**Product**

A seven-axis desktop robot arm on a suction mount, for teaching.

**Who needs it and why**

- Colleges and school labs teach robot motion at ordinary desks.
- With the seventh axis, students can move the elbow while the tool stands still.

**Volume and cost**

- 300 a year.
- Works cost up to €800, with all tooling written off in the first year.

**Performance**

- Payload: 200 g at the tool face, also at full reach.
- Reach: at least 280 mm from shoulder axis to tool face.
- Joint speed: 120°/s.
- Picks from the desk, tool straight down, 150 mm from the base axis.
- Sweeps at least 270° about its base.
- Returns to a taught point within 1 mm, approached the same way.

**Size and mass**

- Up to 2 kg with its mount.
- Stands on 150 x 150 mm, plugs not counted.
- Up to 600 mm high when upright, for the lab's shelves.

**Must work with**

- 12 V, 5 A adapter (60 W), 5.5 x 2.1 mm plug; one switch cuts all power.
- Raspberry Pi 4B inside: 85 x 56 mm, holes at 58 x 49 mm. Its USB, network, video and audio sockets stay reachable, and its memory card changes without tools.
- The course's lamp and controller module, 24 x 24 x 14 mm, visible near the tool, with both side sockets usable.
- Tools that plug on with toy-brick pins, 8 mm grid.

**Use**

- Dry rooms, 15 to 30 °C, smooth desk tops, no drilling or clamps.
- No leads outside the arm.
- Students will turn the joints by hand with the power off; this must not tear a lead.

**Design reasoning**

**What 200 g asks of each joint**

The worst case is the arm straight out and level. I set the links at 115.5, 128 and 66 mm, which gives 309.5 mm from shoulder axis to tool face. I estimate 0.7 kg of links beyond the shoulder, centred 125 mm out: 0.7 × 9.81 × 0.125 = 0.86 N m. The payload adds 0.2 × 9.81 × 0.31 = 0.61 N m. So J2 must hold about 1.5 N m.

The elbow, J4, holds about 0.7 N m (0.35 kg at 95 mm, payload at 194 mm). The upper-arm roll, J3, sees the same when the elbow is square. The wrist, J6, and the forearm roll, J5, need about 0.17 N m. J1 stands upright and only accelerates: against roughly 0.04 kg m², 1.0 N m reaches 120°/s in a tenth of a second.

**Servos sized joint by joint**

Each joint gets a serial bus servo with gears, encoder and driver in one case. J2 is rated 1.6 N m and stalls at 4.9. J1, J3 and J4 are rated 1.0, J5 and J6 0.3, and J7 0.15.

The 1.0 N m servo at J2 would run overloaded. One type everywhere else would be simpler to stock, but 55 g servos at J5 and J6 instead of 26 g ones add 0.12 N m at J2 and use up nearly all its reserve.

**Seven axes without side offsets**

Rolls and pitches alternate, and neighbouring axes cross. Three axes meet at the shoulder and three at the wrist, so the elbow can circle the line between them while the tool stands still. Links hung beside each other would be easier to build, but these points would drift apart.

Picking at 150 mm from the base axis puts the upper arm about 110° from upright. J2 therefore goes 115° forward, and the yoke's front lip is dished to clear the arm's collar.

**Roll joints: one thin bearing each**

A turned carrier holds the servo under its floor and a thin ball bearing in its mouth. The hub is centred by the bearing alone and screwed to the horn last, so the two don't fight.

Two spaced bearings would tilt less. They would add about 10 mm to each of J3, J5 and J7, and some 0.14 N m at J2, which is all that is left. I accept one bearing and its small free tilt.

The J3 and J5 carriers are 6061 aluminium because only about 1.5 to 2.5 mm of wall surrounds the ring. At J1 there is room for 9 mm, so acetal serves. There the outer ring stands 0.3 mm proud and the deck clamps it.

**Pitch joints: forks that close last**

A single-sided joint would hang the elbow's 0.7 N m side load on the 10 mm of output shaft in the servo. A fork with an idler bearing opposite spreads it over about 28 mm, near 25 N a side.

Torque enters the near cheek by two 3 mm dowels. At J2's stall each carries 4.9 / 0.018 = 272 N, or 23 MPa over 4 mm of nylon. The far cheek is a separate piece that closes straight over the servo's rear stub and the lead.

**Shells at 300 a year**

There are fifteen housing pieces. Moulding them needs fifteen tools; even at €4,000 each that is €200 an arm in the first year, a quarter of the cost aim. I print them in PA12 powder and paint them. Printing also allows nests, ledges and undercuts in one piece. Walls are mostly 1.8 to 2.2 mm.

Printed halves differ by a few tenths, so one 4.2 mm spigot enters a round hole and the second, where there is one, a slot. Bearing seats need hundredths, so they are turned. The tool flange is turned acetal with twelve 4.9 mm pin holes on the 8 mm grid.

**The base: suction, computer, air**

Without suction the loaded arm tips. About the cup's edge it pulls 0.94 N m, while the base and mount hold 0.55 N m. A bought 119 mm pump cup at only 20 kPa below room pressure pulls 180 N over its 107 mm hollow. A milled acetal plate joins it to the base.

The computer's diagonal is 102 mm. A round drum for it would be over 106 mm across and put the sockets behind a curved wall. I keep a 91 mm drum and add a flat rear bay.

The computer hangs parts down over a 25 mm fan, which draws room air from the front notch and low side inlets. At half its 4 m³/h, 7 W warm that air by about 11 K.

**Sixty watts and the leads**

The power board limits the servo bus to 4.2 A and keeps 0.8 A for the computer, so a stalled joint cannot reset it. One servo can reach its peak at a time; before several do, the controller slows the move. A board in the forearm makes 7.4 V for the three small servos and 5 V for the lamp module.

Slip rings would allow endless turning, which nobody asks for, and the horn and its screw occupy the centre. Instead a three-wire lead, up to 3.9 mm high on edge, lies in a flat spiral inside each of the J1, J3 and J5 carriers, in at least 4.8 mm of height. Stops one degree past the limits of these joints keep a hand from winding it up. At pitch joints the lead passes beside the idler.

**Assembly and service**

Each roll joint is built as a unit round its finished lead. The base goes together on the bench and is screwed to the plate. Then follow the yoke's near half, the upper arm, forearm and wrist. Each link is set on its near cheek, plugged in while open, and closed from the far side. Base and arm part at one plug in the yoke. Lines and 2 mm gauge-pin holes give the zero positions of J1 to J6; marks do so at J7.

**Check against the brief**

- Payload at full reach: not shown yet. 1.5 of 1.6 N m at J2 leaves under a tenth, on an estimated mass. The arm beyond the shoulder has to be weighed and J2 tested under that load; if it runs too hot, it needs a stronger servo. A gripper that carries the load 50 mm further out takes most of the remaining reserve.
- Reach: met, 309.5 mm.
- Speed: controller set to 120°/s; to be tested under load. Hard moves of several joints together will be slower; whether the 120°/s is meant for these too is a question for the buyer.
- Desk pick at 150 mm: met, with J2 about 5° inside its limit.
- Base sweep: met, 320°.
- Elbow moves with the tool still: met by the crossing axes.
- Repeatability: to be tested. One encoder count at J2 is 0.47 mm at the tool, and bearing tilt shows where the load changes side. With a count each at J1, J4 and J6 it comes to 1.0 mm at full reach, all that is allowed, before any gear play. So J1 and J2 need finer encoders.
- Mass: budget 1.45 kg, piece-by-piece estimate 1.65 kg; met on either figure, to be weighed.
- Footprint: met, 119 x 128 mm. Height: met, 536 mm.
- Switch: met, it sits ahead of the power board. Adapter: without reserve; the bus limit plus the computer's share make the adapter's 5 A, so it is met only if the limiter, tolerance included, never passes 4.2 A. The power board's design has to show that.
- Computer sockets, card, lamp module and tool pins: met, for video plugs up to 8 mm thick.
- Room temperature: cooling to be tested at 30 °C.
- Desk hold: missed as yet, and to be tested on real desk tops, including slow leakage. A cup that leaks or was never pumped lets the arm tip on to a student, so a vacuum switch on the cup must bar all moves until it holds, and have the controller fold the arm over the base when the vacuum fades; the leakage test has to set its level. Still to be worked out are a port into the cup's hollow that adds no leak, and a covered way for the switch's lead past the pump to the power board. The model that follows doesn't have this switch, and it can't be released before the switch is in and the sinking has been tested.
- No outside leads: met for the arm itself; a powered tool's lead would run outside from the forearm. The buyer has to say: may that one lead stay, or must such tools bring a battery within the 200 g?
- Turning by hand: to be tested. Stops guard the leads at J1, J3 and J5; the pitch joints have no dedicated stops. How far a hand can turn these before the shells meet, and whether the leads reach that far, must be worked out; where they don't, the cheeks need stops.
- Cost: not costed, so the €800 isn't shown. Printing saves the moulds, but its own price, the bought parts, turning, painting and assembly have to be added up.

Besides tipping, a second hazard stays open. There are no brakes, so the arm sinks when switched off, perhaps on to a hand. J2, J3 and J4 therefore have servos that short their motor windings when the supply goes, which slows the fall and still lets students turn them; J1 shares J3's type. Such servos may cost more. The arm's sinking speed and its force on a hand have to be calculated, then tested with 200 g on; if they can hurt, J2, J3 and J4 need brakes that students can free by hand, before the arm is released.

One trade-off remains: changing the servo of J3, J5 or J7 means parting a bonded bearing.

design.py (build123d, millimetres) builds the pieces and their assembly, and ends with product, the parts list, where each made piece names the folder of its shop programs. Its other words: bodies: what moves as one, the first standing still; joins: how the copies of a body hold; joints: a tree, each at 0 in the pose drawn; holds_by: the pair that keeps a setting, or hand, or load; stops: copies that meet at the end of a range; cables: drawn only; order: each copy with the way it comes from, and how far; show: about six seconds of the product at work; stands: false if it is held, hung or bolted down; mounted: what a wall, door or bench holds; yearly: how many are made in a year; spec: the ratings, loads, sizes and flows of such a product; drives: what moves each axis; tools: tool points with their payload. Part 1 of 4:

FILE: design.py
"""Seven-axis desktop robot arm on a suction mount.

Each link has its own frame: z runs along the link, y along its pitch axis (-y is the near side, +y the far side),
and +x points to its back, away from the side to which it bends most.
"""

import math
from collections import namedtuple
from functools import cache

from build123d import *


# ---- Axes
SHOULDER_HEIGHT, UPPER_ARM, FOREARM, WRIST = 169.5, 115.5, 128, 66
POSE = {"J1": 31, "J2": 51, "J3": 15, "J4": 74, "J5": -7, "J6": 35, "J7": 0}  # degrees from upright
LIMITS = {"J1": (-160, 160), "J2": (-70, 115), "J3": (-170, 170), "J4": (-75, 113), "J5": (-170, 170), "J6": (-115, 115), "J7": (-180, 180)}
SPEED = 120  # degrees a second

# ---- Printed shells
WALL, THIN_WALL = 2.2, 1.8
PLAY = 0.2  # round what is laid into a printed pocket
SEAM = 0.5  # gap between links that move
RIM_RADIUS, BLEND = 1.2, 2
RIB = 2
FAR = 70  # reach of a cut that runs out of the piece
BOSS_D, SPIGOT_D, SPIGOT_H, SPIGOT_SLOT = 7.5, 4.2, 1.2, 0.6  # closing-screw bosses locate the half shells
SHELL_SCREW_SEAT, PILOT_D, PILOT_DEPTH, TAPPING_CLEAR, TAPPING_HEAD = 3, 1.7, 6, 2.4, 4.7
INSERT_D, INSERT_L = 3.5, 4  # core of a heat-set M2.5 insert; its knurls, 3.9 across, are left out
INSERT_HOLE_D, INSERT_HOLE = 3.4, 5.5  # as printed: 0.5 under the knurls
CLEAR = {2: 2.4, 2.5: 2.9, 3: 3.4, 4: 4.5, 5: 5.5}
HEAD_ROOM = {2: 4.2, 2.5: 5, 3: 6.2, 4: 8}
PITCH = {2: 0.4, 2.5: 0.45, 3: 0.5, 4: 0.7, 5: 0.8}
SUNK_HEAD = {2: 4.48, 2.5: 5.6}  # countersunk screws centre what they hold, and leave it no play
CHAMFER, MOUTH, COUNTERSINK_D = 0.3, 0.5, 6
SLIP = 0.03  # thin bearing rings bear no press fit: they slip on, and in aluminium are bonded with a releasable retaining compound
DOWEL_D, DOWEL_L, DOWEL_TIGHT, DOWEL_FREE, DOWEL_DEPTH = 3, 8, 2.97, 3.02, 5  # half of a dowel stands in a horn

# ---- Suction mount
MOUNT_TURN = 8
CUP_D, CUP_LIP, CUP_TOP_D, CUP_H, CUP_HOLLOW = 119, 2.5, 81, 18, 7
CUP_WAIST = (50, 9)  # radius and height half way up the skirt
NUB_RADIUS, NUB_D, NUB_H, NUB_LEAN = 51, 7, 9, 18
BACKING_D, BACKING_Z = 74, (8.5, 15)
PUMP_FOOT, PUMP_FOOT_H, PUMP_BLOCK, PUMP_TOP = (61, 62), 7, (62, 32), 47
PUMP_AXIS_Z, PUMP_BARREL_D = 32.5, 28.5
PUMP_SCREWS = [(x, y) for x in (-25, 25) for y in (-23, 23)]
PLUNGER_D, PLUNGER_Y, PLUNGER_COLLAR, PLUNGER_STROKE, PLUNGER_RIB = 22, (-40, 4), (24, 4), 8, (6, 15, 3)
PLATE_W, PLATE_Y, PLATE_T, PLATE_CORNER, PLATE_EDGE = 106, (-55, 68), 14, 7, 0.5
PLATE_RECESS, PLATE_SCREW_SEAT = 4.5, 5  # the recess locates the foot
PLATE_SCREWS = [(x, y) for x in (-23, 23) for y in (-9, 9)]

# ---- Base; z from its underside
BASE_D, BASE_H, BASE_SEAM, BASE_EDGE, BASE_FLOOR, BASE_LIP, BASE_LIP_T = 91, 87.5, 34.5, 3.5, 2.5, 2, 1.2
FOOT_Y, FOOT_T, FOOT_CORNER, FOOT_EDGE = (-BASE_D / 2, 60), 8, 4, 0.6
PLATE_POCKET = ((-BASE_D / 2 - SEAM, BASE_D / 2 + SEAM), (FOOT_Y[0] - SEAM, FOOT_Y[1] + SEAM))
FOOT_SCREWS = [(x, y) for x in (-40.5, 40.5) for y in (-38.5, 53)]
BAY_W, BAY_Y, BAY_H, BAY_CORNER = 72, 57.5, 60, 5  # rear bay for the computer's sockets
NOTCH_W, NOTCH_H = 13, 17.5
SIDE_SLOT_W, SIDE_SLOT_Z, SIDE_SLOT_X = 56, (17.5, 25.5), -29.7
AUDIO_DIP = (10, 15.5)  # the slot's floor dips for a 9 mm plug body: width and height
BASE_SCREWS = [(-15, -37.5), (15, -37.5), (-32, 40), (32, 40)]
BASE_SCREW_GRIP, BASE_BOSS_H = 4, 9
VENT, VENT_PITCH, VENT_COUNT, VENT_Y = (2, 7), 5, 11, 50
PANEL_Z, SWITCH_X, JACK_X = 46.5, 14, -14
DECK_T, DECK_SINK, DECK_RIM = 4, 2, 3
CARRIER_SCREW_RADIUS, CARRIER_THREAD = 30.5, 10

# ---- Computer: Raspberry Pi 4B, parts side down, holes at 58 x 49
COMPUTER_W, COMPUTER_Y, COMPUTER_T, COMPUTER_Z = 56, (-32.5, 52.5), 1.4, 23
COMPUTER_HOLES = [(x, y) for x in (-24.5, 24.5) for y in (-29, 29)]
USB_SOCKET, USB_X = (14.5, 17.5, 16), (-19, -1)
NETWORK_SOCKET, NETWORK_X = (16, 21.3, 13.5), 17.75
SOCKET_FRONT, PLUG_RECESS = 55, ((-28.5, 28), 1.5, (5.5, 25))  # room for the plugs' bodies: x, from the sockets, z
SIDE_SOCKETS = [(-21.3, 9, 3.2), (-6.5, 6.5, 3), (7, 6.5, 3), (21.5, 7, 5.5)]  # USB-C, two micro HDMI, audio: y, width, height
PROCESSOR_AT, PROCESSOR, HEAT_SINK = (4.5, -3.25), (15, 2.4), (25, 4)
HEADER_X, HEADER_PITCH, HEADER_BAR, HEADER_SOCKET_H, HEADER_PIN = 24.5, 2.54, 2.5, 8.5, (0.64, 6)
STANDOFF_H, STANDOFF_STUD, STANDOFF_FLATS = HEADER_BAR + HEADER_SOCKET_H, 6, 5
POWER_BOARD_T, BOARD_HOLE_D, PIN_DRILL = 1.6, 2.7, 1
POWER_BOARD_Z = COMPUTER_Z - STANDOFF_H - POWER_BOARD_T
POWER_BOARD_OUTLINE = [(-28, -31), (-26.5, -32.5), (-10, -32.5), (-10, -40), (10, -40), (10, -32.5), (26.5, -32.5), (36, -22), (41, -10), (41, 10), (36, 22), (28, 32.5), (-28, 32.5)]
POWER_INLET_AT, BUS_OUTLET_AT, BASE_OUTLET_AT = (34.7, 5), (34.7, -6.3), (31.5, -18.5)
POWER_PLUG_H, POWER_PIN_PITCH, BOARD_PLUG_H, BOARD_PIN_PITCH = 11, 3.96, 8, 2.5  # JST VH and EH
# An extension lead brings the computer's card slot to the front notch, where the card is pushed in and pushed to eject.
CARD, CARD_Y, CARD_Z, CARD_SOCKET, CARD_SOCKET_Y = (11, 15, 0.8), -42.3, 1.4, (15, 15.5, 2.8), -40

# ---- Fan. It stands in a window of the power board and blows up at the heat sink. Fences under the board make it draw room
# air, by the front notch and the inlets; the air leaves by the side slot and the vents. At half its free flow, 7 W warm that air by 11 K.
FAN_SIZE, FAN_T, FAN_PITCH, FAN_HOLE, FAN_BORE, FAN_HUB, FAN_BLADES, FAN_ARM, FAN_WIRE = 25, 10, 20, 2.8, 22.6, 14, 7, 1.8, 0.8
FAN_Z, FAN_WINDOW, FAN_WINDOW_CORNER, FAN_WELL_D, FAN_PEG, FAN_SOCKET_AT = 4.5, 26, 1, 32, (2.5, 2), (-14.5, 9)
FAN_SCREWS, FAN_PEGS = [[(PROCESSOR_AT[0] + k * FAN_PITCH / 2, PROCESSOR_AT[1] + k * way * FAN_PITCH / 2) for k in (-1, 1)] for way in (1, -1)]
FENCE_X, FENCE_Y = -12, (-32, 26)
INLET, INLET_Z, INLET_PITCH, INLET_COUNT, INLET_Y = 4.5, (4.7, 10), 5.7, 4, 15

# ---- Bus servos; each has its origin on the output axis in the case's front face, its long end toward +x
Servo = namedtuple("Servo", "length width height nose socket_x holes idler_face spline")
CHEEK_GAP, SHOULDER_GAP, HORN_POCKET = 40, 44, 1
HORN_FACE, HORN_T, HORN_HUB, HORN_WEB, SPLINE_TOP, SPLINE_TEETH = 5, 4.5, 2, 3.2, 2, 25
CASE_HOLES, NOSE_HOLES = [(29.5, -10.25), (29.5, 10.25)], [(8.3, -10.25), (8.3, 10.25)]
ROLL_SERVO = Servo(45, 25, 32, 11, 19, NOSE_HOLES + CASE_HOLES, None, 5.9)
SHOULDER_SERVO = Servo(45, 25, 35, 11, 19, CASE_HOLES, SHOULDER_GAP + 2 * HORN_POCKET - HORN_FACE, 5.9)
ELBOW_SERVO = Servo(45, 25, 32, 11, 19, CASE_HOLES, CHEEK_GAP + 2 * HORN_POCKET - HORN_FACE, 5.9)
FOREARM_SERVO = Servo(34, 20, 29, 9.5, 11, [(11.5, -7.5), (11.5, 7.5)], None, 5.9)
WRIST_SERVO = Servo(34, 20, 29, 9.5, 11, [(19.5, -7), (19.5, 7)], ELBOW_SERVO.idler_face, 5.9)
TOOL_SERVO = Servo(23, 12, 26, 6.5, 9, [(9.8, -3.5), (9.8, 3.5)], None, 4)
CASE_CORNER, CASE_HOLE_DEPTH, CASE_SCREW_GRIP, OUTPUT_DEPTH, OUTPUT_THREAD = 3, 6.5, 2.5, 10, 6.5
PLUG, PLUG_PROUD, PLUG_GRIP, PLUG_KEY, SOCKET_LEVELS = (8, 6, 4), 1, 0.03, (2, 0.6), (6, 12)
Horn = namedtuple("Horn", "d circle thread spline screw recess dowels")
HORN = Horn(20, 14, 2, 5.9, 3, 6.2, (45, 225))
SHOULDER_HORN = Horn(24, 18, 2.5, 5.9, 3, 6.2, HORN.dowels)
HORN_AIR = 1.5  # on the diameter, where a horn passes a flank
PIN_GRID = 8  # toy-brick pin holes: 8 mm grid, 4.9 bore, 7.8 long, 6.2 x 0.8 counterbore
TOOL_HORN = Horn(15, PIN_GRID * math.sqrt(2), 2, 4, 2, 4.4, ())

# ---- Roll joints. A turned carrier, with its origin on the servo's front face, holds servo and bearing in line. A hub, with its
# origin on the horn's face, is centred by the bearing alone: it has no pilot on the horn, its screws are tightened last, and its
# shoulder stays clear of the ring to which it is bonded.
Bearing = namedtuple("Bearing", "bore outside width ball count")
BASE_BEARING, ARM_BEARING, FOREARM_BEARING = Bearing(40, 52, 7, 3, 28), Bearing(30, 42, 7, 3, 22), Bearing(25, 37, 7, 3, 18)
TOOL_BEARING, IDLER_BEARING = Bearing(20, 27, 4, 1.6, 20), Bearing(6, 10, 3, 1, 0)
# The bearings are shielded and greased; their shields, and the idler bearings' balls, are left out
SEAT_LIP, SEAT_LIP_T, IDLER_BORE = 1.3, 1.2, 9
BEARING_RISE = 8.5  # from a servo's front face to its bearing; the lead's spiral lies between them
RING_PROUD = 0.3  # J1's outer ring stands out of its carrier, so that the deck bears on the ring alone
Carrier = namedtuple("Carrier", "servo bearing rise outside flange floor centre lip room lead_at proud", defaults=[0])
BASE_CARRIER = Carrier(ROLL_SERVO, BASE_BEARING, BEARING_RISE, 70, None, CASE_SCREW_GRIP, 21, 49, 49, 180, RING_PROUD)
ARM_CARRIER = Carrier(ROLL_SERVO, ARM_BEARING, BEARING_RISE, 45, (58, 0, 6), 2, 21, 39.4, 42, 150)  # flange: diameter, from and to z
FOREARM_CARRIER = Carrier(FOREARM_SERVO, FOREARM_BEARING, BEARING_RISE, 42, (53, 6, 8), 2, 21, 34.4, 39, 120)
TOOL_CARRIER = Carrier(TOOL_SERVO, TOOL_BEARING, HORN_FACE, 34, None, 2, 16, 25.4, 25.4, None)
LEAD_SLOT_W = 5
EAR_W, EAR_ROOT, EAR_SCREW_GRIP, EAR_SCREWS = 26, 6, 4.5, [(x, y) for y in (-25, 25) for x in (-8, 8)]  # what is left of the J3 carrier's flange
COLLAR_RADIUS, COLLAR_ANGLES, COLLAR_DEPTH = 23.5, (225, 315, 45, 135), 7.5  # screws through the J5 carrier's flange
BARREL_ANGLES, BARREL_SCREW_Z, SADDLE_ARC = (60, 120), 3.5, 100  # screws that draw the J7 carrier into the far shell
Hub = namedtuple("Hub", "bearing horn neck bore shoulder_d flange_d flange_z top circle angles thread tapped slot")
HUB_NECK, HUB_WEB, HUB_CENTRE, HUB_RECESS, HUB_THREAD_DEPTH, DOWEL_SLOT = BEARING_RISE - HORN_FACE, 6, 7, 1.5, 8, 1
DIAGONALS = (45, 135, 225, 315)
BASE_HUB = Hub(BASE_BEARING, HORN, HUB_NECK, 25, 43, 44, 12.2, 16.5, 34, (30, 150, 210, 330), 3, True, (6, 12))  # slot: width and reach
ARM_HUB = Hub(ARM_BEARING, HORN, HUB_NECK, 25, 33, 58, 13.7, 16.2, 52, (30, 120, 210, 300), 2.5, False, (LEAD_SLOT_W, 10.5))
FOREARM_HUB = Hub(FOREARM_BEARING, HORN, HUB_NECK, 20, 28, 38, 11.2, 15.2, 32, (60, 120, 240, 300), 2.5, True, (LEAD_SLOT_W, 8.5))
TOOL_HUB = Hub(TOOL_BEARING, TOOL_HORN, 0, 16, 21.6, 34.3, 13.5, 15.5, 30, (0, 90, 180, 270), 2, False, None)
J1_FACE = BASE_H - DECK_T - BASE_BEARING.width - BEARING_RISE
J3_FACE, J5_FACE, J7_FACE = 46, 69, 37
J2_TILT, J4_TILT = -18, 10  # the cases lean toward the roomier side
LEAD_D, WRIST_LEAD_D, WINDOW = 1.3, 1.1, (13, 8)  # every slot and window passes a finished plug

# ---- Stops of the roll joints, a degree past their limits, so that a hand cannot wind the leads up
STOP_ARC = {name: 360 - (LIMITS[name][1] - LIMITS[name][0]) - 2 for name in ("J1", "J3", "J5")}  # both stops of a joint together
J1_STOP_AT, J1_TRACK, J1_TRACK_DEPTH = 225, (36.8, 41.8), 3.5
J3_STOP_AT, STOP_PIN_RADIUS, STOP_PIN_D, STOP_PIN_L, STOP_PIN_TOP, STOP_PIN_DRILL = -15, 25.5, 4, 14, 4.5, 4.1
J5_STOP_AT, J5_STOP_Z = 30, 4  # the lug's end, from the wrist yoke's rim

# ---- Zero references on the far side. At 0, two lines meet across each roll joint's seam, and a 2 mm gauge pin passes each
# pitch joint's cheek into its flank; the encoder's reading there is stored in the servo.
ZERO_LINE, ZERO_PIN_D, J2_ZERO, J4_ZERO, J6_ZERO = (0.8, 0.6, 4), 2.1, (0, 26), (12, 17), (13, -19)  # line: width, depth, length

# ---- Shoulder yoke; origin on J2. Rows: z, front, back, half width
YOKE_FOOT = BASE_H + SEAM - SHOULDER_HEIGHT
YOKE_ROWS = [(YOKE_FOOT, -42.5, 42.5, 42.5), (-66, -43.5, 44.5, 42.5), (-55, -42.5, 46, 42), (-45, -39.5, 47, 40.5),
             (-35, -36.5, 47.5, 38.5), (-24, -37, 47, 36.5), (-12, -39.5, 45.5, 35.5), (0, -41, 42.5, 35)]
YOKE_DOME, YOKE_FLOOR, YOKE_FLOOR_RADIUS = 43, -54, 7
DISC_D, DISC_FACE, DISC_SCREW_SEAT, DISC_CORE = 29, 36, 31, 11
YOKE_PAD_D, YOKE_PAD_T, YOKE_PAD_WAY, YOKE_RIB_X, YOKE_RIB_END, YOKE_DRAIN = 48, 4, (18, 34), 22, 10, (32, 14)
YOKE_WINDOW_Z, YOKE_SCREWS = -68, [(-29, -73), (29, -73), (-26, -63.5), (26, -63.5)]
TRUNK_PLUG, TRUNK_NOSE, TRUNK_GRIP_L, TRUNK_AT = (12.2, 9, 5.3), (10.2, 5, 3.4), 6, (0, 16, -71)  # Amass MR30
CLIP_Y, CLIP_T, CLIP_BARB, CLIP_GAP = (17, 22.5), 1.2, 0.4, 1
COVER_W, COVER_T, COVER_BACK, COVER_TONGUE, COVER_SCREW_X, COVER_SINK = 12, 4, 40, (-40.5, -70), 34, 2.3
COVER_MIDDLE = (40, 27)

# ---- Shoulder body; origin on J2
ARM_D, ARM_SEAM = 65, 61.5
SHOULDER_ROWS = [(ARM_SEAM, -ARM_D / 2, ARM_D / 2, ARM_D / 2), (52, -32, 33, 32.5), (42, -29.5, 34, 33.5), (34, -29.5, 35.5, 36),
                 (24, -34, 38, 40), (12, -39, 39.5, 44), (0, -41, 39, 45)]
SHOULDER_TAIL, SHOULDER_TAIL_LEAN = -42, -6
SHOULDER_LEDGE, LEDGE_SLANT, LEDGE_RADIUS = 39.5, 7, 4
SHOULDER_RIDGE, SHOULDER_RIDGE_W = [(31, 60), (40.5, 55), (41.5, 36), (38, 14)], 30
SHOULDER_SCREWS = [(-26.5, 50.5), (27, 50.5)]
SHOULDER_LOOP_D = 40  # room for the lead round the idler

# ---- Elbow body; origin on J4
ELBOW_ROWS = [(ARM_SEAM + SEAM - UPPER_ARM, -ARM_D / 2, ARM_D / 2, ARM_D / 2), (-46, -32, 33, 32.5), (-37, -29, 33, 32.5),
              (-24, -23, 33, 32.5), (-12, -25, 33, 32), (0, -28, 32, 31)]
ELBOW_DOME, ELBOW_LEDGE, ELBOW_SCOOP = 30.5, -36.5, 7
ELBOW_SCREWS, ELBOW_FLOOR_T, ELBOW_FLOOR_WAY = [(-8, 18.5)], 2.5, 36
LOOP_D = 32

# ---- Forearm; origin on J4. Profile: radius, z
FOREARM_SEAM, FOREARM_TIP = 75, 28.5
FOREARM_PROFILE = [(29, FOREARM_SEAM), (29.5, 56), (29.3, 38), (27.8, 18), (29, 0)]
FOREARM_FLOOR, FOREARM_FLOOR_RADIUS = [(40, 29.5), (0, 35.5), (-40, 56)], 10  # x, z: the floor falls away underneath
FOREARM_RIDGE, FOREARM_RIDGE_W = [(28, 72), (33, 70), (31.5, 55), (27.5, 38)], 15
CHEEK_BOSS_D, CHEEK_SCREW_SEAT = 22, 25
FOREARM_SCREWS, FOREARM_NOTCH_Y = [(-24, 71), (28.3, 65)], 10
PLUG_WAY = (WINDOW[0], (21, 25.3), (12, 40))  # inside the far cheek
MODULE, MODULE_T, MODULE_CORNER, MODULE_FACE, MODULE_Z = 24, 14, 2, -30.5, 55
MODULE_RIM, MODULE_SKIRT, MODULE_SKIRT_Y = 27, 33, -21
LAMP_PITCH, LAMP_D = 4.3, 3.7
MODULE_PINS = [(-7.62, HEADER_PITCH * (k - 2)) for k in range(5)] + [(7.62, HEADER_PITCH * (k - 2)) for k in range(4)]
USB_C = (-25, -21.5, 51, 60)  # the module's socket: y0, y1, z0, z1
USB_FUNNEL = [(-26.9, -19.6, 48.9, 62.1), (-27.2, -17.5, 48, 63)]  # at the module and at FUNNEL_X; passes USB Type-C's largest plug body, 12.35 x 6.5
GROVE_PORT = (-24.3, -20.7, 55.7, 64.3)
PORT_FUNNEL = [(-25, -20, 55, 65), (-25.5, -18.5, 54, 67)]
FUNNEL_X = 25
TOOL_SLOT_Y, TOOL_SLOT_Z = (-16.3, -13.8), (44, 64)
BRANCH_BOARD_Y, BRANCH_BOARD_T = -14, 1.2
BRANCH_BOARD_OUTLINE = [(22, -10.5), (22, 12.2), (-22, 12.2), (-22, -7), (-17, -10.5)]  # x, and z from the module's middle
BRANCH_BOARD_SCREWS = [(18.5, 9.3), (-15.3, -7.2)]
BRANCH_PLUGS = [(-15, -1.9), (-16, 3.2), (-16, 8.3)]  # middle wires of the inlet, of J5, and of J6 with J7

# ---- Wrist yoke and wrist body; origin on J6
WRIST_YOKE_PROFILE, WRIST_YOKE_TIP = [(29, FOREARM_SEAM + SEAM - FOREARM), (29.1, -36), (29.4, -15), (29.5, 0)], 33
WRIST_FLOOR, WRIST_FLOOR_RADIUS, WRIST_SCREW_GRIP = -36, 7, 2
LEAD_CHANNEL, LEAD_CHANNEL_Y = (7, 3.5), 5
CHEEK_SPLIT, CHEEK_SCREWS = (18, -42), [(-16, -38), (16, -38)]  # y and z from which the far cheek is a piece of its own
HEAD, HEAD_Z, HEAD_CORNER, HEAD_CROWN = (46, 53), -4, 18, 2.5
BARREL_D, FLANGE_L = 38, 19
WRIST_SCREWS = [(-15.5, -15), (-12, 30)]
MARK_D, MARK_L, MARK_RADIUS = 1.5, 4, 19.2

# ---- Tool flange; origin on the tool face
PIN_HOLE_D, PIN_HOLE_L, PIN_MOUTH = 4.9, 7.8, (6.2, 0.8)
INNER_PINS = [(x * PIN_GRID / 2, y * PIN_GRID / 2) for x in (-1, 1) for y in (-1, 1)]
OUTER_PINS = [(3 * x, y) for x, y in INNER_PINS] + [(x, 3 * y) for x, y in INNER_PINS]
TOOL_THREADS = [(x, y) for x in (-10.5, 10.5) for y in (-10.5, 10.5)]  # M2.5
FLANGE_T, FLANGE_BORE, FLANGE_EDGE = WRIST - J7_FACE - HORN_FACE - TOOL_HUB.top, TOOL_HUB.flange_d + 0.1, 0.5

# ---- Rocker switch 21 x 15 and barrel jack 5.5 x 2.1
SWITCH_RIM, SWITCH_CUT, SWITCH_DEPTH, SWITCH_TILT, SWITCH_TAB, SWITCH_TABS = (21, 15, 2), (19.2, 13), 12.5, 10, (0.8, 4.8, 7.5), (0, 7)
JACK_NECK, JACK_FLATS, JACK_L, JACK_FLANGE, JACK_MOUTH, JACK_PIN, JACK_DEPTH = 12, 11, 14, (13.8, 2), 6.5, 2, 10
JACK_NUT, JACK_TAG, JACK_TAGS = (14, 4.3), (2.2, 0.4, 4.5), (0, -4, 4)

# ---- Frames of the links, and of the servos in their links
MOUNT = Rot(0, 0, MOUNT_TURN)
BASE = Pos(0, 0, PUMP_TOP + PLATE_T - PLATE_RECESS)
LINK1 = BASE * Pos(0, 0, SHOULDER_HEIGHT) * Rot(0, 0, POSE["J1"])
LINK2 = LINK1 * Rot(0, -POSE["J2"], 0)
LINK3 = LINK2 * Pos(0, 0, UPPER_ARM) * Rot(0, 0, POSE["J3"])
LINK4 = LINK3 * Rot(0, -POSE["J4"], 0)
LINK5 = LINK4 * Pos(0, 0, FOREARM) * Rot(0, 0, POSE["J5"])
LINK6 = LINK5 * Rot(0, -POSE["J6"], 0)
LINK7 = LINK6 * Pos(0, 0, WRIST) * Rot(0, 0, POSE["J7"])


def across(gap, tilt=0):
    """A servo that lies across its link, the horn toward the near cheek."""
    return Rot(0, -tilt, 0) * Plane((0, HORN_FACE - HORN_POCKET - gap / 2, 0), x_dir=(0, 0, -1), z_dir=(0, -1, 0)).location


J1_SEAT = Pos(0, 0, J1_FACE) * Rot(0, 0, -90)
J2_SEAT, J4_SEAT, J6_SEAT = across(SHOULDER_GAP, J2_TILT), across(CHEEK_GAP, J4_TILT), across(CHEEK_GAP)
J3_SEAT, J5_SEAT, J7_SEAT = Pos(0, 0, J3_FACE), Pos(0, 0, J5_FACE), Pos(0, 0, J7_FACE)
BASE_HUB_Z = J1_FACE + HORN_FACE - SHOULDER_HEIGHT
ARM_HUB_Z = J3_FACE + HORN_FACE - UPPER_ARM
FOREARM_HUB_Z = J5_FACE + HORN_FACE - FOREARM
TOOL_HUB_Z = J7_FACE + HORN_FACE - WRIST
NEAR, FAR_SIDE, OVER, OUTWARD = Rot(90, 0, 0), Rot(-90, 0, 0), Rot(180, 0, 0), Rot(0, 90, 0)  # turn +z toward -y, +y, -z and +x
HERE = Location()
CUT = Mode.SUBTRACT
UP = (Align.CENTER, Align.CENTER, Align.MIN)


# ---- Patterns of holes and screws

def circle(d, angles=(0, 90, 180, 270)):
    return [(d / 2 * math.cos(math.radians(a)), d / 2 * math.sin(math.radians(a))) for a in angles]


def down(frame, places, z):
    """Screws that go in along -z."""
    return [frame * Pos(x, y, z) for x, y in places]


def up(frame, places, z):
    return [place * OVER for place in down(frame, places, z)]


def from_near(frame, places, y):
    return [frame * Pos(x, y, z) * NEAR for x, z in places]


def from_far(frame, places, y):
    return [frame * Pos(x, y, z) * FAR_SIDE for x, z in places]


def through_cheeks(frame, horn, seat):
    return from_near(frame, circle(horn.circle), -seat) + from_far(frame, circle(horn.circle), seat)


def through_flanks(frame, servo):
    return down(frame, servo.holes, CASE_SCREW_GRIP) + up(frame, servo.holes, -servo.height - CASE_SCREW_GRIP)


def round_barrel(frame, radius):
    return [frame * Rot(0, 0, angle) * Pos(radius, 0, BARREL_SCREW_Z) * OUTWARD for angle in BARREL_ANGLES]


# ---- Features, which work on the part that is being built

def rods(d, z0, z1, places=((0, 0),), mode=Mode.ADD, frame=HERE):
    """Cylinders along z at places (x, y)."""
    with Locations(*[frame * Pos(x, y, (z0 + z1) / 2) for x, y in places]):
        Cylinder(d / 2, abs(z1 - z0), mode=mode)


def cross_rods(d, y0, y1, places=((0, 0),), mode=Mode.ADD):
    """Cylinders along y at places (x, z)."""
    with Locations(*[Pos(x, (y0 + y1) / 2, z) * NEAR for x, z in places]):
        Cylinder(d / 2, abs(y1 - y0), mode=mode)


def block(x, y, z, mode=Mode.ADD, frame=HERE):
    """A box between pairs of coordinates; a single number is a width about the middle."""
    spans = [(-v / 2, v / 2) if isinstance(v, (int, float)) else v for v in (x, y, z)]
    with Locations(frame * Pos(*[(a + b) / 2 for a, b in spans])):
        Box(*[abs(b - a) for a, b in spans], mode=mode)


def slab(x, y, z, corner, mode=Mode.ADD, frame=HERE):
    """A block whose upright corners are rounded."""
    (x0, x1), (y0, y1) = [(-v / 2, v / 2) if isinstance(v, (int, float)) else v for v in (x, y)]
    with BuildSketch(Plane(frame * Pos((x0 + x1) / 2, (y0 + y1) / 2, z[0]))) as outline:
        RectangleRounded(x1 - x0, y1 - y0, corner)
    extrude(outline.sketch, z[1] - z[0], mode=mode)


def turned(profile, mode=Mode.ADD):
    """A body of revolution about z from corners (diameter, z)."""
    with BuildSketch(Plane.XZ) as half:
        Polygon(*[(d / 2, z) for d, z in profile], align=None)
    revolve(half.sketch, Axis.Z, mode=mode)


def sector(radii, z, middle, arc, mode=Mode.ADD):
    """Part of a ring about z."""
    with BuildSketch(Plane(Rot(0, 0, middle - arc / 2) * Plane.XZ.location)) as side:
        with Locations((sum(radii) / 2, sum(z) / 2)):
            Rectangle(radii[1] - radii[0], z[1] - z[0])
    revolve(side.sketch, Axis.Z, arc, mode=mode)


def radial_slot(width, radii, z, angle):
    """Cuts a round-ended slot whose ends' centres lie at two radii."""
    with BuildSketch(Plane(Rot(0, 0, angle) * Pos(sum(radii) / 2, 0, z[0]))) as outline:
        SlotCenterToCenter(radii[1] - radii[0], width)
    extrude(outline.sketch, z[1] - z[0], mode=CUT)


def sunk_holes(size, seats, depth, play=0):
    """Cuts countersunk holes, and the room over their heads."""
    with Locations(*[seat * Pos(0, 0, play) for seat in seats]):
        CounterSinkHole(CLEAR[size] / 2, SUNK_HEAD[size] / 2 + play, depth, 90)


def mouths(d, seats, size=MOUTH):
    """Chamfers holes whose mouths lie at seats."""
    with Locations(*[seat * Pos(0, 0, -size - PLAY) for seat in seats]):
        Cone(d / 2 - PLAY, d / 2 + 3 * size, 3 * size + PLAY, align=UP, mode=CUT)


def insert_holes(seats):
    with Locations(*[seat * OVER for seat in seats]):
        Cylinder(INSERT_HOLE_D / 2, INSERT_HOLE, align=UP, mode=CUT)
    mouths(INSERT_HOLE_D, seats, CHAMFER)


def zero_line(radius, seam, way):
    width, depth, length = ZERO_LINE
    block(width, (radius - depth, FAR), (seam - way, seam + way * length), CUT)


# ---- Flowing bodies

def section(z, front, back, half):
    turns = [math.radians(100 + 22.5 * k) for k in range(16)]
    points = [((front + back) / 2 + (back - front) / 2 * math.cos(t), half * math.sin(t), z) for t in turns]
    return Wire([Edge.make_spline(points, periodic=True, parameters=list(range(17)))])


def evened(rows, count=22):
    """Rows at even steps, closer at the open end, on curves through the given ones that never overshoot them."""
    steps = [math.hypot(b[0] - a[0], max(abs(v - u) for u, v in zip(a[1:], b[1:]))) for a, b in zip(rows, rows[1:])]
    rates = [[(v - u) / h for u, v in zip(a, b)] for a, b, h in zip(rows, rows[1:], steps)]
    slopes = [rates[0], *([2 * p * q / (p + q) if p * q > 0 else 0 for p, q in zip(a, b)] for a, b in zip(rates, rates[1:])), rates[-1]]
    for i in (0, 0.25, 0.6, *range(1, count)):
        s, k = i * sum(steps) / (count - 1), 0
        while k < len(steps) - 1 and s > steps[k]:
            s, k = s - steps[k], k + 1
        t, h = s / steps[k], steps[k]
        yield [(1 + 2 * t) * (1 - t) ** 2 * a + t * (1 - t) ** 2 * h * p + t * t * (3 - 2 * t) * b + t * t * (t - 1) * h * q
               for a, b, p, q in zip(rows[k], rows[k + 1], slopes[k], slopes[k + 1])]


def flowing(rows, dome, wall=0, lean=0):
    """A loft through oval rows that ends in a dome. With a wall it is the room inside, which runs past the open end."""
    way = math.copysign(1, dome)
    rows = [(z - way * (k == 0 and wall > 0), front + wall, back - wall, half - wall) for k, (z, front, back, half) in enumerate(rows)]
    z, front, back, half = rows[-1]
    for angle in range(12, 85, 12):
        size, rise = math.cos(math.radians(angle)), math.sin(math.radians(angle))
        middle, reach = (front + back) / 2 + lean * rise ** 2, (back - front) / 2 * size
        rows.append((z + (dome - way * wall) * rise, middle - reach, middle + reach, half * size))
    return Solid.make_loft([section(*row) for row in evened(rows)])


def ball_ended(profile, tip, wall=0):
    """A round link with a domed end about its pitch axis."""
    points = [(r - wall, z) for r, z in profile]
    way, ball = -math.copysign(1, points[0][1]), points[-1][0]
    with BuildPart() as link:
        with BuildSketch(Plane.YZ):
            with BuildLine():
                Spline(*points, tangents=[(0, way), (0, way)])
                EllipticalCenterArc((0, 0), ball, tip - wall, 0 if way > 0 else 270)
                Polyline((0, way * (tip - wall)), (0, points[0][1]), points[0])
            make_face()
        revolve(axis=Axis.Z)
    return link.part


def fork(gap, floor, radius):
    """Cuts the U-shaped pocket between two cheeks."""
    with BuildSketch(Plane.YZ) as pocket:
        with Locations((0, floor + FAR)):
            RectangleRounded(gap, 2 * FAR, radius)
    extrude(pocket.sketch, FAR, both=True, mode=CUT)


def flanks(gap, ledge, radius, wall=0):
    """Cuts both flat flanks of a body that lies between cheeks; each ends at a slanted ledge."""
    way = math.copysign(1, ledge)
    with BuildSketch(Plane(Pos(0, 0, ledge + way * wall) * Rot(0, way * LEDGE_SLANT, 0) * Plane.YZ.location)) as sides:
        with Locations(*[(side * (gap / 2 - SEAM - wall + FAR / 2), -way * FAR) for side in (-1, 1)]):
            RectangleRounded(FAR, 2 * FAR, radius + wall)
    extrude(sides.sketch, FAR, both=True, mode=CUT)


def ridge(outline, width, wall=0):
    """The raised strip along a link's back."""
    points = [(x - wall, z - wall * (k < 2)) for k, (x, z) in enumerate(outline)]
    root = points[0][0] - 10
    with BuildPart() as strip:
        with BuildSketch(Plane.XZ):
            with BuildLine():
                Polyline(points[3], (root, points[3][1]), (root, points[0][1]), *points[:2])
                ThreePointArc(*points[1:])
            make_face()
        extrude(amount=width / 2 - wall, both=True)
        if not wall:
            fillet(strip.edges().filter_by(lambda edge: edge.bounding_box().max.X > points[0][0] + 1), RIM_RADIUS)
    return strip.part


# ---- What the shells have inside

def servo_room(servo, seat):
    """A lengthwise servo hangs from its carrier, clear of the shells."""
    slab((-servo.nose - PLAY, servo.length - servo.nose + PLAY), servo.width + 2 * PLAY, (-servo.height - PLAY, PLAY), CASE_CORNER + PLAY, CUT, seat)


def lug_width(joint, radius):
    """Of the lug that a roll joint's stop pin meets from either side."""
    return 2 * radius * math.sin(math.radians(STOP_ARC[joint] / 2)) - STOP_PIN_D


def servo_pads(servo, seat, horn):
    """Takes from a room the nest and the horn's collar on the near flank, and the two bosses on the far one."""
    rods(horn.d + HORN_AIR + 2 * RIB, -RIB, FAR, mode=CUT, frame=seat)
    slab((-servo.nose - RIB, servo.length - servo.nose + RIB), servo.width + 2 * RIB, (-RIB, FAR), CASE_CORNER + RIB, CUT, seat)
    rods(BOSS_D, -servo.height, -FAR, servo.holes, CUT, seat)


def servo_holes(servo, seat, horn, loop_d, gap, zero):
    """Cuts the pocket, the screw holes and the openings for horn, idler and gauge pin of a servo that lies across a body."""
    flank = HORN_FACE - HORN_POCKET - SEAM
    slab((-servo.nose - PLAY, servo.length - servo.nose + PLAY), servo.width + 2 * PLAY, (-servo.height, 0), CASE_CORNER, CUT, seat)
    sunk_holes(2, through_flanks(seat, servo), 10, PLAY / 2)
    mouths(SUNK_HEAD[2] + PLAY, down(seat, servo.holes, flank) + up(seat, servo.holes, flank + 2 * SEAM - gap), CHAMFER)
    rods(horn.d + HORN_AIR, -FAR, FAR, mode=CUT, frame=seat)
    rods(loop_d, -servo.height + 3, -FAR, mode=CUT, frame=seat)
    cross_rods(ZERO_PIN_D, 0, FAR, [zero], CUT)


def cheek_holes(gap, horn, seat, face, root, zero):
    """Pockets and screw holes for horn and idler in both cheeks; in the near one the reamed holes for the dowels that carry the joint's
    torque, in the far one the lead's window and the gauge pin's hole."""
    cross_rods(horn.d + PLAY, -gap / 2 - HORN_POCKET, gap / 2 + HORN_POCKET, mode=CUT)
    mouths(horn.d + PLAY, [Pos(0, -gap / 2) * FAR_SIDE, Pos(0, gap / 2) * NEAR], CHAMFER)
    cross_rods(CLEAR[horn.thread], -FAR, FAR, circle(horn.circle), CUT)
    for side in (-1, 1):
        cross_rods(HEAD_ROOM[horn.thread], side * seat, side * FAR, circle(horn.circle), CUT)
    mouths(HEAD_ROOM[horn.thread], through_cheeks(HERE, horn, face))
    rods(DOWEL_TIGHT, HORN_FACE, HORN_FACE + DOWEL_DEPTH, circle(horn.circle, horn.dowels), CUT, across(gap))
    start = horn.d / 2 + 1.5
    block(WINDOW[0], (gap / 2 - 1, gap / 2 + WALL + 2), (root * start, root * (start + WINDOW[1])), CUT)
    cross_rods(ZERO_PIN_D, 0, FAR, [zero], CUT)


def spigots(screws, y=0):
    """Spigots on a near piece's bosses enter the far piece, which the screws pass."""
    with BuildPart(mode=Mode.PRIVATE) as pegs:
        cross_rods(SPIGOT_D, y, y + SPIGOT_H, screws)
        chamfer(pegs.edges().group_by(Axis.Y)[-1], CHAMFER)
    add(pegs.part.solids())
    cross_rods(PILOT_D, y + SPIGOT_H, y + SPIGOT_H - PILOT_DEPTH, screws, CUT)


def spigot_holes(screws, y=0):
    """The first spigot locates the far piece, the second clocks it in a slot that points at the first, and any others stand free"""
    first_x, first_z = screws[0]
    for d, start, end in ((SPIGOT_D + PLAY, y, y + SPIGOT_H + PLAY), (TAPPING_CLEAR, y, FAR), (TAPPING_HEAD, y + SHELL_SCREW_SEAT, FAR)):
        with BuildSketch(Plane.XZ.offset(-end)) as holes:
            for k, (x, z) in enumerate(screws):
                with Locations((x, z)):
                    if k == 1:
                        SlotCenterToCenter(SPIGOT_SLOT, d, rotation=math.degrees(math.atan2(z - first_z, x - first_x)))
                    else:
                        Circle((d + SPIGOT_SLOT if k else d) / 2)
        extrude(holes.sketch, end - start, mode=CUT)


def half_shell(whole, screws, near):
    with BuildPart() as half:
        add(whole)
        split(bisect_by=Plane.XZ, keep=Keep.TOP if near else Keep.BOTTOM)
        (spigots if near else spigot_holes)(screws)
    return half.part


# ---- Mount

def make_adapter_plate():
    floor = PLATE_T - PLATE_RECESS
    with BuildPart() as plate:
        slab(PLATE_W, PLATE_Y, (0, PLATE_T), PLATE_CORNER)
        chamfer(plate.edges().filter_by(Plane.XY), PLATE_EDGE)
        slab(*PLATE_POCKET, (floor, PLATE_T), FOOT_CORNER, CUT)
        rods(4, 0, floor, FOOT_SCREWS, CUT)  # M4
        rods(CLEAR[4], 0, floor, PLATE_SCREWS, CUT, MOUNT)
        rods(HEAD_ROOM[4], PLATE_SCREW_SEAT, floor, PLATE_SCREWS, CUT, MOUNT)
    return plate.part


def make_suction_cup():
    with BuildPart() as cup:
        with BuildSketch(Plane.XZ):
            with BuildLine():
                Polyline((CUP_TOP_D / 2, CUP_H), (0, CUP_H), (0, CUP_HOLLOW), (BACKING_D / 2, CUP_HOLLOW), (CUP_D / 2 - 6, 0), (CUP_D / 2, 0), (CUP_D / 2, CUP_LIP))
                ThreePointArc((CUP_D / 2, CUP_LIP), CUP_WAIST, (CUP_TOP_D / 2, CUP_H))
            make_face()
        revolve(axis=Axis.Z)
        for side in (-1, 1):  # release nubs
            with Locations(Pos(side * NUB_RADIUS, 0, CUP_LIP + 2) * Rot(0, side * NUB_LEAN, 0)):
                Cylinder(NUB_D / 2, NUB_H, align=UP)
                with Locations((0, 0, NUB_H)):
                    Sphere(NUB_D / 2)
        rods(BACKING_D, *BACKING_Z, mode=CUT)
        rods(CLEAR[5], BACKING_Z[1], CUP_H, PUMP_SCREWS, CUT)
        rods(3, 0, CUP_H, mode=CUT)  # air way to the pump
    return cup.part


def make_cup_backing_disc():
    with BuildPart() as disc:
        rods(BACKING_D, *BACKING_Z)
        rods(5, *BACKING_Z, PUMP_SCREWS, CUT)  # M5
        rods(3, *BACKING_Z, mode=CUT)
    return disc.part


def make_pump_body():
    front, axis = -PUMP_FOOT[1] / 2, [(0, PUMP_AXIS_Z)]
    with BuildPart() as body:
        slab(*PUMP_FOOT, (CUP_H, CUP_H + PUMP_FOOT_H), 3)
        slab(*PUMP_BLOCK, (CUP_H, PUMP_TOP), 8)
        block(PUMP_BARREL_D, PUMP_FOOT[1], (CUP_H, PUMP_AXIS_Z))
        cross_rods(PUMP_BARREL_D, front, -front, axis)
        cross_rods(PLUNGER_D + PLAY, front, 0, axis, CUT)
        cross_rods(PLUNGER_COLLAR[0] + PLAY, PLUNGER_Y[1] - PLUNGER_COLLAR[1], PLUNGER_Y[1] + PLUNGER_STROKE, axis, CUT)
        rods(3, CUP_H, PUMP_AXIS_Z, mode=CUT)
        rods(CLEAR[5], CUP_H, CUP_H + PUMP_FOOT_H, PUMP_SCREWS, CUT)
        rods(4, PUMP_TOP - 10, PUMP_TOP, PLATE_SCREWS, CUT)  # M4
    return body.part


def make_pump_plunger():
    axis = [(0, PUMP_AXIS_Z)]
    with BuildPart() as plunger:
        cross_rods(PLUNGER_D, *PLUNGER_Y, axis)
        fillet(plunger.faces().sort_by(Axis.Y)[0].edges(), 1.5)
        cross_rods(PLUNGER_COLLAR[0], PLUNGER_Y[1] - PLUNGER_COLLAR[1], PLUNGER_Y[1], axis)
        with BuildSketch(Plane.XZ.offset(-PLUNGER_Y[0] - 1)):  # thumb rib
            with Locations((0, PUMP_AXIS_Z - 5)):
                SlotOverall(PLUNGER_RIB[1], PLUNGER_RIB[0], rotation=90)
        extrude(amount=PLUNGER_RIB[2] + 1)
        fillet(plunger.faces().sort_by(Axis.Y)[0].edges(), 1.5)
    return plunger.part


# ---- Base

def base_outline(z0, z1, inset=0, mode=Mode.ADD):
    """The drum and its rear bay, drawn in by inset."""
    rods(BASE_D - 2 * inset, z0, z1, mode=mode)
    slab(BAY_W - 2 * inset, (0, BAY_Y - inset), (z0, z1), BAY_CORNER - inset, mode)


def make_lower_base():
    lip, fence = (BASE_SEAM - BASE_LIP, BASE_SEAM + BASE_LIP), (0, POWER_BOARD_Z - PLAY)
    (dip_w, dip_z), audio = AUDIO_DIP, Pos(0, SIDE_SOCKETS[-1][0])
    with BuildPart() as room:
        base_outline(BASE_FLOOR, lip[1], WALL)
        block(2 * FAR, (-FAR, COMPUTER_Y[0] - 3), lip, CUT)  # the lip stands only where no board has to pass
        block((-FAR, -BAY_W / 2), 2 * FAR, lip, CUT)
        rods(BASE_D - 2 * (WALL + PLAY + BASE_LIP_T), *lip)
        rods(FAN_WELL_D, 0, BASE_FLOOR, [PROCESSOR_AT])
        block(NOTCH_W, (-FAR, 0), (0, BASE_FLOOR))
        rods(BOSS_D, 0, BASE_SEAM, BASE_SCREWS, CUT)
        rods(BOSS_D, 0, POWER_BOARD_Z, COMPUTER_HOLES, CUT)
        block((FENCE_X - RIB, FENCE_X), (-FAR, FENCE_Y[1]), fence, CUT)
        block((FENCE_X - RIB, FAR), (FENCE_Y[1], FENCE_Y[1] + RIB), fence, CUT)
        block((-FENCE_X, FAR), (FENCE_Y[0] - RIB, FENCE_Y[0]), fence, CUT)
        block((-FAR, SIDE_SLOT_X), SIDE_SLOT_W + 2 * RIB, (SIDE_SLOT_Z[0] - RIB, SIDE_SLOT_Z[0]), CUT)  # the side slot's floor
        block((-FAR, SIDE_SLOT_X), dip_w + 2 * RIB, (dip_z - RIB, dip_z), CUT, audio)
    with BuildPart() as base:
        slab(BASE_D + PLAY, (FOOT_Y[0] - PLAY / 2, FOOT_Y[1]), (0, FOOT_T), FOOT_CORNER)
        chamfer(base.edges().group_by(Axis.Z)[-1], FOOT_EDGE)
        base_outline(BASE_FLOOR, BASE_SEAM)
        chamfer(base.edges().group_by(Axis.Z)[-1], CHAMFER)
        base_outline(BASE_SEAM, BASE_SEAM + BASE_LIP, WALL + PLAY)  # lip that locates the upper base
        add(room.part, mode=CUT)
        rods(BOSS_D, 0, FAN_Z, FAN_SCREWS + FAN_PEGS)
        rods(FAN_PEG[0], FAN_Z, FAN_Z + FAN_PEG[1], FAN_PEGS)
        rods(BOSS_D + 2 * PLAY, BASE_SEAM, BASE_H, BASE_SCREWS, CUT)
        block(NOTCH_W, (-FAR, COMPUTER_Y[0] - 3), (0, NOTCH_H), CUT)
        block(PLUG_RECESS[0], (SOCKET_FRONT + PLUG_RECESS[1], FAR), PLUG_RECESS[2], CUT)
        block((-FAR, -COMPUTER_W / 2), SIDE_SLOT_W, SIDE_SLOT_Z, CUT)
        block((-FAR, -COMPUTER_W / 2), dip_w, (dip_z, SIDE_SLOT_Z[0]), CUT, audio)
        with Locations((BASE_D / 2, INLET_Y, INLET_Z[0])), GridLocations(0, INLET_PITCH, 1, INLET_COUNT):
            Box(BASE_D / 3, INLET, INLET_Z[1] - INLET_Z[0], align=UP, mode=CUT)
        for x, (width, _, height) in [(USB_X[0], USB_SOCKET), (USB_X[1], USB_SOCKET), (NETWORK_X, NETWORK_SOCKET)]:
            block((x - width / 2 - SEAM, x + width / 2 + SEAM), (SOCKET_FRONT, FAR), (COMPUTER_Z - height - SEAM, COMPUTER_Z + SEAM), CUT)
        rods(CLEAR[4], 0, FOOT_T, FOOT_SCREWS, CUT)
        rods(CLEAR[2.5], 0, BASE_SEAM, BASE_SCREWS, CUT)
        rods(HEAD_ROOM[2.5], 0, BASE_SEAM - BASE_SCREW_GRIP, BASE_SCREWS, CUT)
        insert_holes(down(HERE, COMPUTER_HOLES, POWER_BOARD_Z) + down(HERE, FAN_SCREWS, FAN_Z))
    return base.part

def make_upper_base():
    deck = BASE_H - DECK_T
    with BuildPart() as room:
        base_outline(BASE_SEAM, BAY_H - WALL, WALL)
        rods(BASE_D - 2 * WALL, BASE_SEAM, deck)
        rods(BOSS_D, BASE_SEAM, BASE_SEAM + BASE_BOSS_H, BASE_SCREWS, CUT)
        rods(BASE_D, deck - DECK_RIM, deck, mode=CUT)  # rim that centres the carrier and backs the stop's track
        rods(BASE_CARRIER.outside + 2 * PLAY, deck - DECK_RIM, deck)
    with BuildPart() as base:
        base_outline(BASE_SEAM, BAY_H)
        rods(BASE_D, BASE_SEAM, BASE_H)
        fillet(base.edges().group_by(Axis.Z)[-1], BASE_EDGE)
        chamfer(base.edges().group_by(Axis.Z)[0], CHAMFER)
        add(room.part, mode=CUT)
        rods(BASE_BEARING.outside - 2 * SEAT_LIP, deck, BASE_H, mode=CUT)
        sector(J1_TRACK, (BASE_H - J1_TRACK_DEPTH, BASE_H), J1_STOP_AT, 360 - STOP_ARC["J1"] / 2, CUT)
        rods(CLEAR[3], deck, BASE_H, CARRIER_SCREWS, CUT)
        rods(HEAD_ROOM[3], BASE_H - DECK_SINK, BASE_H, CARRIER_SCREWS, CUT)
        insert_holes(up(HERE, BASE_SCREWS, BASE_SEAM))
        zero_line(BASE_D / 2 - RIB, BASE_H + 1, -1)
        with BuildSketch(Plane.XY.offset(BAY_H)):
            with Locations((0, VENT_Y)), GridLocations(VENT_PITCH, 0, VENT_COUNT, 1):
                SlotOverall(VENT[1], VENT[0], rotation=90)
        extrude(amount=-WALL, mode=CUT)
        with BuildSketch(Plane.XZ.offset(-BAY_Y)):
            with Locations((JACK_X, PANEL_Z)):
                Circle((JACK_NECK + PLAY) / 2)
                Rectangle(2 * JACK_NECK, JACK_FLATS + PLAY, mode=Mode.INTERSECT)
            with Locations((SWITCH_X, PANEL_Z)):
                Rectangle(SWITCH_CUT[0] + PLAY, SWITCH_CUT[1])
        extrude(amount=WALL, mode=CUT)
    return base.part


# ---- Carriers, hubs, idlers and flange

def carrier_height(carrier):
    return carrier.rise + carrier.bearing.width - carrier.proud


def carrier_bore(carrier):
    """Corners (diameter, z) from the bearing's end to the servo's."""
    ring, top = carrier.bearing.outside, carrier_height(carrier)
    return [(ring + 2 * CHAMFER, top), (ring + SLIP, top - CHAMFER), (ring + SLIP, carrier.rise), (carrier.lip, carrier.rise), (carrier.lip, carrier.floor),
            (carrier.centre, carrier.floor), (carrier.centre, 0)]


def lead_radius(carrier):
    """Where the lead comes up through a carrier's floor."""
    return (carrier.room - LEAD_SLOT_W) / 2


def roll_carrier(carrier):
    """A cup with the servo screwed under its floor and the bearing in its mouth"""
    top = carrier_height(carrier)
    with BuildPart() as cup:
        turned([*carrier_bore(carrier), (carrier.outside, 0), (carrier.outside, top - CHAMFER), (carrier.outside - 2 * CHAMFER, top)])
        rods(carrier.room, carrier.floor, carrier.rise - SEAT_LIP_T, mode=CUT)
        sunk_holes(2, down(HERE, carrier.servo.holes[:2], carrier.floor), carrier.floor)
        if carrier.lead_at:
            radial_slot(LEAD_SLOT_W, (0, lead_radius(carrier)), (0, carrier.floor), carrier.lead_at)
    return cup.part


CARRIER_H, CARRIER_SCREWS = carrier_height(BASE_CARRIER), circle(2 * CARRIER_SCREW_RADIUS, DIAGONALS)
COLLAR_SCREWS, COLLAR_PIN_AT = circle(2 * COLLAR_RADIUS, COLLAR_ANGLES), circle(2 * COLLAR_RADIUS, [J5_STOP_AT + 180])


def make_base_carrier():
    """The deck clamps the bearing's outer ring in it."""
    with BuildPart() as carrier:
        add(roll_carrier(BASE_CARRIER))
        rods(3, CARRIER_H - CARRIER_THREAD, CARRIER_H, CARRIER_SCREWS, CUT)  # M3
        rods(3 - PITCH[3], 0, CARRIER_H, CARRIER_SCREWS, CUT)
        rods(CLEAR[2], 0, CARRIER_H, CASE_HOLES, CUT)
        rods(HEAD_ROOM[2], CASE_SCREW_GRIP, CARRIER_H, CASE_HOLES, CUT)
    return carrier.part


def make_upper_arm_carrier():
    d, low, high = ARM_CARRIER.flange
    with BuildPart() as carrier:
        add(roll_carrier(ARM_CARRIER))
        with BuildSketch(Plane.XY.offset(low)) as ears:
            Circle(d / 2)
            Rectangle(EAR_W, 2 * d, mode=Mode.INTERSECT)
            Circle(ARM_CARRIER.outside / 2)
            fillet(ears.vertices().filter_by(lambda corner: 1 < abs(corner.Y) < ARM_CARRIER.outside / 2), EAR_ROOT)
            Circle(ARM_CARRIER.room / 2, mode=CUT)
        extrude(amount=high - low)
        rods(2.5, low, high, EAR_SCREWS, CUT)  # M2.5
    return carrier.part


def make_forearm_carrier():
    d, low, high = FOREARM_CARRIER.flange
    with BuildPart() as carrier:
        add(roll_carrier(FOREARM_CARRIER))
        turned([(FOREARM_CARRIER.outside, low), (d, low), (d, high), (FOREARM_CARRIER.outside, high)])
        rods(TAPPING_CLEAR, low, high, COLLAR_SCREWS, CUT)
        rods(STOP_PIN_DRILL, low, high, COLLAR_PIN_AT, CUT)  # the stop pin also clocks the carrier in the forearm
    return carrier.part


def make_tool_carrier():
    with BuildPart() as carrier:
        add(roll_carrier(TOOL_CARRIER))
        sunk_holes(2, down(HERE, TOOL_SERVO.holes, TOOL_CARRIER.floor), TOOL_CARRIER.rise, (COUNTERSINK_D - SUNK_HEAD[2]) / 2)  # the cutter notches the wall
        with Locations(*round_barrel(HERE, TOOL_CARRIER.outside / 2)):
            Cylinder(1, TOOL_CARRIER.outside - TOOL_CARRIER.lip + 1, mode=CUT)  # M2
    return carrier.part


def hub_outside(hub):
    """Corners (diameter, z) from the horn's face to the top of the flange."""
    journal, seat = hub.bearing.bore - SLIP, hub.neck + hub.bearing.width + PLAY
    neck = [(hub.horn.d, 0), (hub.horn.d, hub.neck)] if hub.neck else []
    return [*neck, (journal - 2 * CHAMFER, hub.neck), (journal, hub.neck + CHAMFER), (journal, seat), (hub.shoulder_d, seat), (hub.shoulder_d, hub.flange_z),
            (hub.flange_d, hub.flange_z), (hub.flange_d, hub.top - CHAMFER), (hub.flange_d - 2 * CHAMFER, hub.top)]


def roll_hub(hub):
    """Sits on the horn, runs in the bearing and carries the next link. The lead rises through one slot, and the horn's dowel clocks it by
    the other"""
    holes, dowel = circle(hub.circle, hub.angles), hub.horn.circle / 2
    with BuildPart() as part:
        turned([*hub_outside(hub), (hub.bore, hub.top), (hub.bore, HUB_WEB), (HUB_CENTRE, HUB_WEB), (HUB_CENTRE, 0)])
        rods(CLEAR[2], 0, HUB_WEB, circle(hub.horn.circle, DIAGONALS), CUT)
        if hub.tapped:
            rods(hub.thread, max(hub.top - HUB_THREAD_DEPTH, hub.flange_z if hub.circle > hub.shoulder_d else 0), hub.top, holes, CUT)
            if hub.circle < hub.bearing.bore:
                rods(hub.thread - PITCH[hub.thread], hub.neck, hub.top, holes, CUT)
        else:
            rods(CLEAR[hub.thread], hub.flange_z, hub.top, holes, CUT)
        if hub.slot:
            radial_slot(hub.slot[0], (0, hub.slot[1]), (0, hub.top), 90)
            radial_slot(DOWEL_FREE, (dowel - DOWEL_SLOT / 2, dowel + DOWEL_SLOT / 2), (0, HUB_WEB), 270)
    return part.part


def make_base_hub():
    return roll_hub(BASE_HUB)


STOP_PIN_AT = circle(2 * STOP_PIN_RADIUS, [J3_STOP_AT])


def make_upper_arm_hub():
    with BuildPart() as hub:
        add(roll_hub(ARM_HUB))
        rods(STOP_PIN_DRILL, ARM_HUB.flange_z, ARM_HUB.top, STOP_PIN_AT, CUT)  # the stop pin also clocks the elbow
    return hub.part


def make_forearm_hub():
    return roll_hub(FOREARM_HUB)


def make_tool_hub():
    return roll_hub(TOOL_HUB)


IDLER_SEAT = [(IDLER_BEARING.outside + 0.4, HORN_T), (IDLER_BEARING.outside + SLIP, HORN_T - 0.2),
              (IDLER_BEARING.outside + SLIP, HORN_T - IDLER_BEARING.width), (IDLER_BORE, HORN_T - IDLER_BEARING.width)]


def idler(horn):
    """The far cheek's counterpart of the horn; z = 0 is the face on the cheek"""
    with BuildPart() as disc:
        turned([*IDLER_SEAT, (IDLER_BORE, 0), (horn.d - 2 * CHAMFER, 0), (horn.d, CHAMFER), (horn.d, HORN_T - CHAMFER), (horn.d - 2 * CHAMFER, HORN_T)])
        rods(horn.thread, 0, HORN_T, circle(horn.circle), CUT)
    return disc.part


def make_idler_disc():
    return idler(HORN)


def make_shoulder_idler_disc():
    return idler(SHOULDER_HORN)


FLANGE_SCREWS, PIN_LAND_END = circle(TOOL_HUB.circle, TOOL_HUB.angles), PIN_MOUTH[1] - PIN_HOLE_L


def make_tool_flange():
    """Each pin hole is counterbored at both ends as in a toy beam, so a pin's lip springs out 7 mm behind the face."""
    pins = INNER_PINS + OUTER_PINS
    with BuildPart() as flange:
        turned([(0, 0), (0, -FLANGE_T), (FLANGE_BORE, -FLANGE_T), (FLANGE_BORE, CHAMFER - FLANGE_L), (FLANGE_BORE + 2 * CHAMFER, -FLANGE_L), (BARREL_D, -FLANGE_L),
                (BARREL_D, -FLANGE_EDGE), (BARREL_D - 2 * FLANGE_EDGE, 0)])
        rods(PIN_HOLE_D, -FLANGE_T, 0, pins, CUT)  # the hub's screws go in through the inner four
        rods(PIN_MOUTH[0], -PIN_MOUTH[1], 0, pins, CUT)
        rods(PIN_MOUTH[0], -FLANGE_T, PIN_LAND_END, pins, CUT)
        rods(2.5, -FLANGE_T, 0, TOOL_THREADS, CUT)
        rods(TOOL_HUB.thread, -FLANGE_T, 0, FLANGE_SCREWS, CUT)
        rods(MARK_D, -FLANGE_L, MARK_L - FLANGE_L, [(0, -MARK_RADIUS)], CUT)
    return flange.part


# ---- Shoulder yoke

@cache
def yoke_skin():
    with BuildPart() as skin:
        add(flowing(YOKE_ROWS, YOKE_DOME))
        fork(SHOULDER_GAP, YOKE_FLOOR, YOKE_FLOOR_RADIUS)
        fillet(skin.edges(Select.NEW), RIM_RADIUS)
    return skin.part


def cover_outline(grow):
    """The floor cover's strip, its wide middle and the tongue that runs down the front."""
    low, top = YOKE_FLOOR - COVER_T, YOKE_FLOOR + 1
    with BuildPart() as outline:
        block((-FAR, COVER_BACK + grow), COVER_W + 2 * grow, (low, top))
        slab(COVER_MIDDLE[0] + 2 * grow, COVER_MIDDLE[1] + 2 * grow, (low, top), 3)
        block((-FAR, COVER_TONGUE[0] + grow), COVER_W + 2 * grow, (COVER_TONGUE[1] - grow, top))
    return outline.part


def collar_relief():
    # The front lip is dished about 2 mm so that the upper arm's collar clears it over all of J2's range
    rods(ARM_D + 3 * SEAM, SHOULDER_LEDGE + 14, FAR, mode=CUT, frame=Rot(0, -LIMITS["J2"][1], 0))


COVER_SCREWS = [(-COVER_SCREW_X, 0), (COVER_SCREW_X, 0)]
COVER_BOSS_Z = (YOKE_FLOOR - COVER_T - PILOT_DEPTH - RIB, YOKE_FLOOR - COVER_T)
YOKE_PAD_TOP = BASE_HUB_Z + BASE_HUB.top + YOKE_PAD_T
